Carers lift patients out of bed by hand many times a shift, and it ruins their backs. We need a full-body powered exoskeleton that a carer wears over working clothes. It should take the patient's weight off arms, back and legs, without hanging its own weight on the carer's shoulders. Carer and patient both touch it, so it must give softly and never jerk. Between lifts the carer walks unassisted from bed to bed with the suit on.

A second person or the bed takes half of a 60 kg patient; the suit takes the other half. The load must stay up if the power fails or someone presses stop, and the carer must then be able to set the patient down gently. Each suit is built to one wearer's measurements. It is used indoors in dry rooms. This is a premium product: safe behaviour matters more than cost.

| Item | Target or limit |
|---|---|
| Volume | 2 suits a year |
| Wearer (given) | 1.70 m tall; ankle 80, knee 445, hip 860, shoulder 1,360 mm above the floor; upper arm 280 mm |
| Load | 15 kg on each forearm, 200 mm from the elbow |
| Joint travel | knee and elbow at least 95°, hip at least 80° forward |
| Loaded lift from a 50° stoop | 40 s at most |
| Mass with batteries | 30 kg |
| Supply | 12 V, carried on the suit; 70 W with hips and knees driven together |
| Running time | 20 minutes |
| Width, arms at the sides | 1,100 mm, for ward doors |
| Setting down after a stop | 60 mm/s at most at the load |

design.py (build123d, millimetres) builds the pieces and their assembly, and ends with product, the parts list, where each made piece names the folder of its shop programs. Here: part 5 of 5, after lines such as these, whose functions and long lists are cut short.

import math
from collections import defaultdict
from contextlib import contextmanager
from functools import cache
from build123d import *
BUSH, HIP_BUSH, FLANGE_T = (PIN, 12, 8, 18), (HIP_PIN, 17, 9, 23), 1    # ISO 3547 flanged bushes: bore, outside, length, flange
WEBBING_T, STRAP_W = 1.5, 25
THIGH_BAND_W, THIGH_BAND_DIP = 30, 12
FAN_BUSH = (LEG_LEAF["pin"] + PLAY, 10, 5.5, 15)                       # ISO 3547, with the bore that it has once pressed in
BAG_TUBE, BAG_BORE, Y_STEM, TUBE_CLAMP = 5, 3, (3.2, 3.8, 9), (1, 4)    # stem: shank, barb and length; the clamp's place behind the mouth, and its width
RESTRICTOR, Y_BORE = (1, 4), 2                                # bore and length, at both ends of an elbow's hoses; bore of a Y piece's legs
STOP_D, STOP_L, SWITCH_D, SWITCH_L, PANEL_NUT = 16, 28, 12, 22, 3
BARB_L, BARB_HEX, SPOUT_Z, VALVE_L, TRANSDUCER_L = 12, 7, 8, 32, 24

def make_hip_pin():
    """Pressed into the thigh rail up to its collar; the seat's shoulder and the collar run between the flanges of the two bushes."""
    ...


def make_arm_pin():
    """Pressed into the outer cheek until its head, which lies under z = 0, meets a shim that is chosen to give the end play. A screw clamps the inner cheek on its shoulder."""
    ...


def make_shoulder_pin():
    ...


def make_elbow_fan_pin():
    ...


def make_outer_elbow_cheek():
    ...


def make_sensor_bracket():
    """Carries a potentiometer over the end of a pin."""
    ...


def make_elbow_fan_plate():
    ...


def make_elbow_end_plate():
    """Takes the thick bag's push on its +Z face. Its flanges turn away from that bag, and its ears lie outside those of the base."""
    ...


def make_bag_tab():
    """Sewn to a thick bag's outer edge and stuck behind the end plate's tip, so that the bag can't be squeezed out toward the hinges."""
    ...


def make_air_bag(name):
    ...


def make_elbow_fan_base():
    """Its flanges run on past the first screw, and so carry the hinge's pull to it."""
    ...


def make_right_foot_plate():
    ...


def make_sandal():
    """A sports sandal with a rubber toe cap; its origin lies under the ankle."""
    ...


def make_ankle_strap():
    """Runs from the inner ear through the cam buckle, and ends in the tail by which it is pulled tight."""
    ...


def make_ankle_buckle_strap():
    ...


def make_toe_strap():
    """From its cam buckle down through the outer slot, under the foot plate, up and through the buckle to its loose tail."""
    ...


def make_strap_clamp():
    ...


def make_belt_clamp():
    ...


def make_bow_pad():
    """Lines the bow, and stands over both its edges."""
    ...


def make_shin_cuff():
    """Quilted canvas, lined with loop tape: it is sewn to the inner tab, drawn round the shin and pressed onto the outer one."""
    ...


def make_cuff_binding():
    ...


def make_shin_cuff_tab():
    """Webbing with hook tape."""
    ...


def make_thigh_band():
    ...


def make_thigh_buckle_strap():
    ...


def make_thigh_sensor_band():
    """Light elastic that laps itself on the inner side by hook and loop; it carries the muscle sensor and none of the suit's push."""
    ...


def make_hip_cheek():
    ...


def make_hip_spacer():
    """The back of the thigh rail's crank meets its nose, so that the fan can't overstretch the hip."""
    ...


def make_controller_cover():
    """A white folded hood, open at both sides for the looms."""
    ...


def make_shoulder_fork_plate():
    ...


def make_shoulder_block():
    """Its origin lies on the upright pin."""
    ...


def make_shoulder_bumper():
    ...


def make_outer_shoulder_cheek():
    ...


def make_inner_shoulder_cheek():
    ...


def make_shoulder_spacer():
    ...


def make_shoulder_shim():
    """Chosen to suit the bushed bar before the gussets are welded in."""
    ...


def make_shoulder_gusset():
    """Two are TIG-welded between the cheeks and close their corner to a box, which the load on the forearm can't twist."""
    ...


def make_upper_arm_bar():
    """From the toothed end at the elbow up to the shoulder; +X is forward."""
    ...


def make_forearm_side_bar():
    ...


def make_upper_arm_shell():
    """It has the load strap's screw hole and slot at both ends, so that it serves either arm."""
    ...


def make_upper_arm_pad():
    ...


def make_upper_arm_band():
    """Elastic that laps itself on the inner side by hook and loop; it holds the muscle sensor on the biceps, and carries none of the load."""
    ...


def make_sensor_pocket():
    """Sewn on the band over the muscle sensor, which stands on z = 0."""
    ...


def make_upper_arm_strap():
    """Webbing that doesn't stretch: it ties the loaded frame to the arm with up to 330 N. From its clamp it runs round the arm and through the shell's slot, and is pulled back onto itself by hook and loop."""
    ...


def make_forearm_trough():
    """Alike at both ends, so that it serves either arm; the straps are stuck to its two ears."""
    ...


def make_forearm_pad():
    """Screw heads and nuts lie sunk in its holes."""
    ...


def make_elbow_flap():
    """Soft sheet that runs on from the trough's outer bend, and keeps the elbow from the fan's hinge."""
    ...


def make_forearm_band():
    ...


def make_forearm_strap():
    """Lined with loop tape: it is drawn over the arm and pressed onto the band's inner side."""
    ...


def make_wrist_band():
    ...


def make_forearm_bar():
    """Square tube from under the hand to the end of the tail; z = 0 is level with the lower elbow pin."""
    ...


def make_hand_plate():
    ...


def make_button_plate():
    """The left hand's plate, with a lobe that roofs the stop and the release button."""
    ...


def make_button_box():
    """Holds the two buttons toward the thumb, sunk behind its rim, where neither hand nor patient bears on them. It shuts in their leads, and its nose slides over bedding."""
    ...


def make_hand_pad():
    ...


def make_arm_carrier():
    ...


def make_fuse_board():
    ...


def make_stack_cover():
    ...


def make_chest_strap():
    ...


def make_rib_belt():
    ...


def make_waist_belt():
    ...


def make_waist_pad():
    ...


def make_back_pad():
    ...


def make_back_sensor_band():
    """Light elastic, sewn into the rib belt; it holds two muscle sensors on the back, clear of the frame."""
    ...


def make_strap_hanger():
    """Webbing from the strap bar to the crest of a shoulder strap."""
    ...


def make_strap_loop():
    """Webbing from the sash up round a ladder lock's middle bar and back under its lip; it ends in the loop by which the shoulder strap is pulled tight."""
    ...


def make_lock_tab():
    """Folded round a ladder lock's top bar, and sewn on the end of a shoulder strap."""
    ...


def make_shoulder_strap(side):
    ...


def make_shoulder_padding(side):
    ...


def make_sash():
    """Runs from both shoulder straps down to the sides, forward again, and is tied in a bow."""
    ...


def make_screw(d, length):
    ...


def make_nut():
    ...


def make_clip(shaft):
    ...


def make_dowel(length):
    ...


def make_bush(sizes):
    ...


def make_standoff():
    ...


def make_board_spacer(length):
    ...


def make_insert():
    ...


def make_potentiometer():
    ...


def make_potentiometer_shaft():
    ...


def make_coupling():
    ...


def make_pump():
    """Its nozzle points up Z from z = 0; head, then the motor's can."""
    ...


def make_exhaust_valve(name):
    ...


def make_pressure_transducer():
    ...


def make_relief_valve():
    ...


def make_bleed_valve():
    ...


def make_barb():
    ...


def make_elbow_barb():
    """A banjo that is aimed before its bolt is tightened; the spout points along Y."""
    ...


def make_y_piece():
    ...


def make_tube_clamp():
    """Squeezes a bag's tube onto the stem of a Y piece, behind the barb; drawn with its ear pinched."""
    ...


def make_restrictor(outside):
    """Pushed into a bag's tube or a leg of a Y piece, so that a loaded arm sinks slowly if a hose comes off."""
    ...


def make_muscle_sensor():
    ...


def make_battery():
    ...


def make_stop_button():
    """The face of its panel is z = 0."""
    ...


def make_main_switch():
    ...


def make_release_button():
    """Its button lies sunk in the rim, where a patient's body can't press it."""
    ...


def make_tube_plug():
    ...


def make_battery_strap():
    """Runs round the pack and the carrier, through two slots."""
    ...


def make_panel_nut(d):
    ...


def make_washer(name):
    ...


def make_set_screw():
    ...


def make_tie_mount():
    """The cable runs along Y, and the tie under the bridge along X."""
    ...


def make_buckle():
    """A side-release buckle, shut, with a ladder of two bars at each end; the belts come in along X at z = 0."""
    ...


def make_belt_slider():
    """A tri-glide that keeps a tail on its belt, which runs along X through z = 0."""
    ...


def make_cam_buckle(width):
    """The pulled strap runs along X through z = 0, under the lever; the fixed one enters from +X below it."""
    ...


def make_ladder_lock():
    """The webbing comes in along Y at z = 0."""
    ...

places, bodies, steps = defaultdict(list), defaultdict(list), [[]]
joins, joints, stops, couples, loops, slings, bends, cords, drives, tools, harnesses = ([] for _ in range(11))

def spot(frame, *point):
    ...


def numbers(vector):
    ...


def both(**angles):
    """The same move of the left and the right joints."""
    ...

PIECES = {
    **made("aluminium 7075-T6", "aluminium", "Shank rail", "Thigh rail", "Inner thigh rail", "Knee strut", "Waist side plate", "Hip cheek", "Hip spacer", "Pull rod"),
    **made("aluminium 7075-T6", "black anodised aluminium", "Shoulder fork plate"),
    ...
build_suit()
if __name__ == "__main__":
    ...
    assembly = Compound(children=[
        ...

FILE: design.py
        *[at * make_fuse_board() for at in places["Fuse board"]],  # Fuse board
        *[at * make_bow_pad() for at in places["Bow pad"]],  # Bow pad
        *[at * make_shin_cuff_tab() for at in places["Shin cuff tab"]],  # Shin cuff tab
        *[at * make_shin_cuff() for at in places["Shin cuff"]],  # Shin cuff
        *[at * make_cuff_binding() for at in places["Cuff binding"]],  # Cuff binding
        *[at * make_strap_clamp() for at in places["Strap clamp"]],  # Strap clamp
        *[at * make_thigh_band() for at in places["Thigh band"]],  # Thigh band
        *[at * make_thigh_buckle_strap() for at in places["Thigh buckle strap"]],  # Thigh buckle strap
        *[at * make_ankle_strap() for at in places["Ankle strap"]],  # Ankle strap
        *[at * make_ankle_buckle_strap() for at in places["Ankle buckle strap"]],  # Ankle buckle strap
        *[at * make_toe_strap() for at in places["Toe strap"]],  # Toe strap
        *[at * make_thigh_sensor_band() for at in places["Thigh sensor band"]],  # Thigh sensor band
        *[at * make_sensor_bracket() for at in places["Sensor bracket"]],  # Sensor bracket
        *[at * make_hip_spacer() for at in places["Hip spacer"]],  # Hip spacer
        *[at * make_hip_cheek() for at in places["Hip cheek"]],  # Hip cheek
        *[at * make_hip_pin() for at in places["Hip pin"]],  # Hip pin
        *[at * make_right_foot_plate() for at in places["Right foot plate"]],  # Right foot plate
        *[at * make_shoulder_block() for at in places["Shoulder block"]],  # Shoulder block
        *[at * make_shoulder_fork_plate() for at in places["Shoulder fork plate"]],  # Shoulder fork plate
        *[at * make_shoulder_bumper() for at in places["Shoulder bumper"]],  # Shoulder bumper
        *[at * make_shoulder_pin() for at in places["Shoulder pin"]],  # Shoulder pin
        *[at * make_outer_elbow_cheek() for at in places["Outer elbow cheek"]],  # Outer elbow cheek
        *[at * make_arm_pin() for at in places["Arm pin"]],  # Arm pin
        *[at * make_upper_arm_bar() for at in places["Upper arm bar"]],  # Upper arm bar
        *[at * make_forearm_side_bar() for at in places["Forearm side bar"]],  # Forearm side bar
        *[at * make_upper_arm_shell() for at in places["Upper arm shell"]],  # Upper arm shell
        *[at * make_elbow_fan_base() for at in places["Elbow fan base"]],  # Elbow fan base
        *[at * make_elbow_fan_plate() for at in places["Elbow fan plate"]],  # Elbow fan plate
        *[at * make_elbow_end_plate() for at in places["Elbow end plate"]],  # Elbow end plate
        *[at * make_bag_tab() for at in places["Bag tab"]],  # Bag tab
        *[at * make_elbow_fan_pin() for at in places["Elbow fan pin"]],  # Elbow fan pin
        *[at * make_forearm_bar() for at in places["Forearm bar"]],  # Forearm bar
        *[at * make_forearm_trough() for at in places["Forearm trough"]],  # Forearm trough
        *[at * make_forearm_pad() for at in places["Forearm pad"]],  # Forearm pad
        *[at * make_elbow_flap() for at in places["Elbow flap"]],  # Elbow flap
        *[at * make_button_plate() for at in places["Button plate"]],  # Button plate
        *[at * make_button_box() for at in places["Button box"]],  # Button box
        *[at * make_hand_plate() for at in places["Hand plate"]],  # Hand plate
        *[at * make_hand_pad() for at in places["Hand pad"]],  # Hand pad
        *[at * make_forearm_band() for at in places["Forearm band"]],  # Forearm band
        *[at * make_wrist_band() for at in places["Wrist band"]],  # Wrist band
        *[at * make_forearm_strap() for at in places["Forearm strap"]],  # Forearm strap
        *[at * make_upper_arm_pad() for at in places["Upper arm pad"]],  # Upper arm pad
        *[at * make_upper_arm_strap() for at in places["Upper arm strap"]],  # Upper arm strap
        *[at * make_upper_arm_band() for at in places["Upper arm band"]],  # Upper arm band
        *[at * make_sensor_pocket() for at in places["Sensor pocket"]],  # Sensor pocket
        *[at * make_arm_carrier() for at in places["Arm carrier"]],  # Arm carrier
        *[at * make_inner_shoulder_cheek() for at in places["Inner shoulder cheek"]],  # Inner shoulder cheek
        *[at * make_shoulder_spacer() for at in places["Shoulder spacer"]],  # Shoulder spacer
        *[at * make_shoulder_shim() for at in places["Shoulder shim"]],  # Shoulder shim
        *[at * make_outer_shoulder_cheek() for at in places["Outer shoulder cheek"]],  # Outer shoulder cheek
        *[at * make_shoulder_gusset() for at in places["Shoulder gusset"]],  # Shoulder gusset
        *[at * make_waist_pad() for at in places["Waist pad"]],  # Waist pad
        *[at * make_back_pad() for at in places["Back pad"]],  # Back pad
        *[at * make_waist_belt() for at in places["Waist belt"]],  # Waist belt
        *[at * make_rib_belt() for at in places["Rib belt"]],  # Rib belt
        *[at * make_chest_strap() for at in places["Chest strap"]],  # Chest strap
        *[at * make_belt_clamp() for at in places["Belt clamp"]],  # Belt clamp
        *[at * make_back_sensor_band() for at in places["Back sensor band"]],  # Back sensor band
        *[at * make_strap_hanger() for at in places["Strap hanger"]],  # Strap hanger
        *[at * make_lock_tab() for at in places["Lock tab"]],  # Lock tab
        *[at * make_strap_loop() for at in places["Strap loop"]],  # Strap loop
        *[at * make_stack_cover() for at in places["Stack cover"]],  # Stack cover
        *[at * make_controller_cover() for at in places["Controller cover"]],  # Controller cover
        *[at * make_bush(BUSH) for at in places["Flanged bush"]],  # Flanged bush
        *[at * make_bush(HIP_BUSH) for at in places["Hip bush"]],  # Hip bush
        *[at * make_bush(FAN_BUSH) for at in places["Fan bush"]],  # Fan bush
        *[at * make_standoff() for at in places["Standoff"]],  # Standoff
        *[at * make_insert() for at in places["Insert"]],  # Insert
        *[at * make_stop_button() for at in places["Stop button"]],  # Stop button
        *[at * make_panel_nut(STOP_D) for at in places["Stop button nut"]],  # Stop button nut
        *[at * make_main_switch() for at in places["Main switch"]],  # Main switch
        *[at * make_panel_nut(SWITCH_D) for at in places["Main switch nut"]],  # Main switch nut
        *[at * make_release_button() for at in places["Release button"]],  # Release button
        *[at * make_panel_nut(SWITCH_D) for at in places["Release button nut"]],  # Release button nut
        *[at * make_air_bag("Hip end air bag") for at in places["Hip end air bag"]],  # Hip end air bag
        *[at * make_air_bag("Hip air bag") for at in places["Hip air bag"]],  # Hip air bag
        *[at * make_air_bag("Hip top air bag") for at in places["Hip top air bag"]],  # Hip top air bag
        *[at * make_washer("Fan washer") for at in places["Fan washer"]],  # Fan washer
        *[at * make_washer("Fan spacer") for at in places["Fan spacer"]],  # Fan spacer
        *[at * make_washer("Hip fan spacer") for at in places["Hip fan spacer"]],  # Hip fan spacer
        *[at * make_clip(8) for at in places["E-clip 6"]],  # E-clip 6
        *[at * make_pump() for at in places["Air pump"]],  # Air pump
        *[at * make_exhaust_valve("Exhaust valve") for at in places["Exhaust valve"]],  # Exhaust valve
        *[at * make_exhaust_valve("Elbow exhaust valve") for at in places["Elbow exhaust valve"]],  # Elbow exhaust valve
        *[at * make_pressure_transducer() for at in places["Pressure transducer"]],  # Pressure transducer
        *[at * make_relief_valve() for at in places["Relief valve"]],  # Relief valve
        *[at * make_bleed_valve() for at in places["Bleed valve"]],  # Bleed valve
        *[at * make_elbow_barb() for at in places["Elbow barb"]],  # Elbow barb
        *[at * make_clip(10) for at in places["E-clip 8"]],  # E-clip 8
        *[at * make_dowel(10) for at in places["Dowel 10"]],  # Dowel 10
        *[at * make_dowel(14) for at in places["Dowel 14"]],  # Dowel 14
        *[at * make_dowel(28) for at in places["Dowel 28"]],  # Dowel 28
        *[at * make_washer("Shim") for at in places["Shim"]],  # Shim
        *[at * make_washer("Arm pin shim") for at in places["Arm pin shim"]],  # Arm pin shim
        *[at * make_washer("Washer M5") for at in places["Washer M5"]],  # Washer M5
        *[at * make_washer("Washer M6") for at in places["Washer M6"]],  # Washer M6
        *[at * make_washer("Arm pin washer") for at in places["Arm pin washer"]],  # Arm pin washer
        *[at * make_air_bag("Knee end air bag") for at in places["Knee end air bag"]],  # Knee end air bag
        *[at * make_air_bag("Knee air bag") for at in places["Knee air bag"]],  # Knee air bag
        *[at * make_air_bag("Knee low-tube air bag") for at in places["Knee low-tube air bag"]],  # Knee low-tube air bag
        *[at * make_battery() for at in places["Battery pack"]],  # Battery pack
        *[at * make_battery_strap() for at in places["Battery strap"]],  # Battery strap
        *[at * make_board_spacer(10) for at in places["Board spacer 10"]],  # Board spacer 10
        *[at * make_board_spacer(20) for at in places["Board spacer 20"]],  # Board spacer 20
        *[at * make_board_spacer(35) for at in places["Board spacer 35"]],  # Board spacer 35
        *[at * make_washer("Webbing washer") for at in places["Webbing washer"]],  # Webbing washer
        *[at * make_cam_buckle(THIGH_BAND_W) for at in places["Cam buckle 30"]],  # Cam buckle 30
        *[at * make_cam_buckle(STRAP_W) for at in places["Cam buckle 25"]],  # Cam buckle 25
        *[at * make_sandal() for at in places["Sandal"]],  # Sandal
        *[at * make_muscle_sensor() for at in places["Muscle sensor"]],  # Muscle sensor
        *[at * make_potentiometer() for at in places["Potentiometer"]],  # Potentiometer
        *[at * make_potentiometer_shaft() for at in places["Potentiometer shaft"]],  # Potentiometer shaft
        *[at * make_coupling() for at in places["Potentiometer coupling"]],  # Potentiometer coupling
        *[at * make_set_screw() for at in places["Set screw"]],  # Set screw
        *[at * make_dowel(40) for at in places["Dowel 40"]],  # Dowel 40
        *[at * make_air_bag("Upper elbow end air bag") for at in places["Upper elbow end air bag"]],  # Upper elbow end air bag
        *[at * make_air_bag("Upper elbow air bag") for at in places["Upper elbow air bag"]],  # Upper elbow air bag
        *[at * make_air_bag("Upper elbow low-tube air bag") for at in places["Upper elbow low-tube air bag"]],  # Upper elbow low-tube air bag
        *[at * make_clip(5) for at in places["E-clip 4"]],  # E-clip 4
        *[at * make_air_bag("Lower elbow end air bag") for at in places["Lower elbow end air bag"]],  # Lower elbow end air bag
        *[at * make_air_bag("Lower elbow air bag") for at in places["Lower elbow air bag"]],  # Lower elbow air bag
        *[at * make_air_bag("Lower elbow low-tube air bag") for at in places["Lower elbow low-tube air bag"]],  # Lower elbow low-tube air bag
        *[at * make_nut() for at in places["Nut M4"]],  # Nut M4
        *[at * make_air_bag("Upper elbow middle air bag") for at in places["Upper elbow middle air bag"]],  # Upper elbow middle air bag
        *[at * make_air_bag("Lower elbow middle air bag") for at in places["Lower elbow middle air bag"]],  # Lower elbow middle air bag
        *[at * make_y_piece() for at in places["Y piece"]],  # Y piece
        *[at * make_tube_clamp() for at in places["Tube clamp"]],  # Tube clamp
        *[at * make_restrictor(Y_BORE) for at in places["Y leg restrictor"]],  # Y leg restrictor
        *[at * make_restrictor(BAG_BORE) for at in places["Bag tube restrictor"]],  # Bag tube restrictor
        *[at * make_tube_plug() for at in places["Tube plug"]],  # Tube plug
        *[at * make_barb() for at in places["Hose barb"]],  # Hose barb
        *[at * make_buckle() for at in places["Buckle"]],  # Buckle
        *[at * make_belt_slider() for at in places["Belt slider"]],  # Belt slider
        *[at * make_shoulder_strap(1) for at in places["Left shoulder strap"]],  # Left shoulder strap
        *[at * make_shoulder_padding(1) for at in places["Left shoulder padding"]],  # Left shoulder padding
        *[at * make_shoulder_strap(-1) for at in places["Right shoulder strap"]],  # Right shoulder strap
        *[at * make_shoulder_padding(-1) for at in places["Right shoulder padding"]],  # Right shoulder padding
        *[at * make_sash() for at in places["Sash"]],  # Sash
        *[at * make_ladder_lock() for at in places["Ladder lock"]],  # Ladder lock
        *[at * make_tie_mount() for at in places["Tie mount"]],  # Tie mount
        *[at * make_screw(3, 5) for at in places["Screw M3x5, thread lock"]],  # Screw M3x5, thread lock
        *[at * make_screw(3, 6) for at in places["Screw M3x6, thread lock"]],  # Screw M3x6, thread lock
        *[at * make_screw(3, 14) for at in places["Screw M3x14"]],  # Screw M3x14
        *[at * make_screw(3, 20) for at in places["Screw M3x20"]],  # Screw M3x20
        *[at * make_screw(3, 35) for at in places["Screw M3x35"]],  # Screw M3x35
        *[at * make_screw(4, 6) for at in places["Screw M4x6, thread lock"]],  # Screw M4x6, thread lock
        *[at * make_screw(4, 8) for at in places["Screw M4x8, thread lock"]],  # Screw M4x8, thread lock
        *[at * make_screw(4, 14) for at in places["Screw M4x14"]],  # Screw M4x14
        *[at * make_screw(4, 16) for at in places["Screw M4x16"]],  # Screw M4x16
        *[at * make_screw(5, 8) for at in places["Screw M5x8, thread lock"]],  # Screw M5x8, thread lock
        *[at * make_screw(5, 10) for at in places["Screw M5x10, thread lock"]],  # Screw M5x10, thread lock
        *[at * make_screw(5, 12) for at in places["Screw M5x12, thread lock"]],  # Screw M5x12, thread lock
        *[at * make_screw(5, 14) for at in places["Screw M5x14"]],  # Screw M5x14
        *[at * make_screw(5, 16) for at in places["Screw M5x16"]],  # Screw M5x16
        *[at * make_screw(5, 25) for at in places["Screw M5x25"]],  # Screw M5x25
        *[at * make_screw(6, 10) for at in places["Screw M6x10, thread lock"]],  # Screw M6x10, thread lock
        *[at * make_screw(6, 14) for at in places["Screw M6x14, thread lock"]],  # Screw M6x14, thread lock
        *[at * make_screw(6, 20) for at in places["Screw M6x20"]],  # Screw M6x20
        *[at * make_screw(6, 30) for at in places["Screw M6x30"]],  # Screw M6x30
        *[at * make_screw(6, 35) for at in places["Screw M6x35"]],  # Screw M6x35
    ])

    product = {
        "name": "Air-driven full-body powered exoskeleton (power assist suit)",
        "yearly": 2,
        "pieces": {name: PIECES.get(name) or {"bought": "ISO7380 " + name.split()[1].rstrip(","), "finish": "zinc steel"} for name in places},
        "bodies": bodies,
        "joins": joins,
        "joints": joints,
        "stops": stops,
        "loops": loops,
        "couples": couples,
        "slings": slings,
        "bends": bends,
        "drives": drives,
        "tools": tools,
        "balances": True,    # its wearer does; empty, it hangs on a hoist by the strap bar
        # Rails: each thigh's 12 V 2.4 Ah pack has a 6.3 A fuse, and feeds the pumps and valves of its own side through a relay (4.7 A at most); each loom leaves the
        #   controller through a 2 A fuse that resets, and a side's valves have one of 1.1 A. Ahead of the relays, either pack feeds the release button through a
        #   diode and 1.1 A, and the logic through 0.5 A and the main switch; a converter makes 3.3 V (0.2 A) for logic and sensors, a regulator 1.5 V for the chip's core.
        # Each joint: three pumps (0.42 A each) on its driver board's switch, and an exhaust valve (0.3 A) on the controller's. A leg's fan gives more torque the
        #   further it is shut, so the controller sets the pressure by the joint's angle and keeps to the peak; the relief valve opens at 3/4 of the bags' rating.
        #   To walk, the wearer's legs are vented: the open valve passes 2 l/s at 10 kPa.
        # Transducers, the potentiometers of elbows, knees and shoulders and the muscle sensors of arms and thighs plug into the driver boards and reach the
        #   controller's converters by the same looms; those of hips and back reach it by branches of the leg looms.
        # Two stop buttons, under the wearer's left thumb and behind his neck for a helper, lie in the coil line of both relays, and a latched watchdog opens them
        #   too: the pumps stop, every valve shuts, and the load stays up. While the release button is held, it opens the two elbows' narrow valves (0.6 A) without
        #   the logic: the arms set the patient down at 43 mm/s, and hips and knees stay up. Those are let down by their bleed valves, as are the arms with both packs out.
        "cables": cords,
        "harnesses": harnesses,
        "order": steps[0],
        "show": [
            {"move": both(shoulder_spread=10, shoulder_swing=30), "seconds": 1},
            {"move": both(hip=50, knee=33, ankle=16, shoulder_swing=60, elbow=0), "seconds": 2},
            {"move": both(elbow=28, shoulder_swing=45, shoulder_turn=10), "seconds": 1},
            {"move": both(hip=0, knee=0, ankle=0, shoulder_swing=25), "seconds": 2},
            {"move": both(elbow=0, shoulder_turn=0), "seconds": 1},
        ],
        "tolerances": {"together": [    # reamed in pairs, before they are plated or anodised
            ["Cheek plate", "Knee yoke"], ["Cheek plate", "Outer elbow cheek"], ["Shank sector", "Shank rail"], ["Thigh sector", "Thigh rail"], ["Thigh sector", "Inner thigh rail"],
            ["Hip cheek", "Hip spacer"], ["Hip cheek", "Waist side plate"], ["Hip spacer", "Waist side plate"], ["Waist side plate", "Waist beam"]]},
        "spec": {"grams": 30000, "volts": 12, "watts": 70, "run_hours": 0.33,    # the watts are an estimate, with hips and knees pumping at once
                 "flows": [{"of": "air", "bar": 0.6, "in": numbers(spot(places["Air pump"][1], 0, 0, 3)), "out": numbers(spot(places["Elbow barb"][0], 0, BARB_L - 2, SPOUT_Z)), "bore": 2}]},
    }
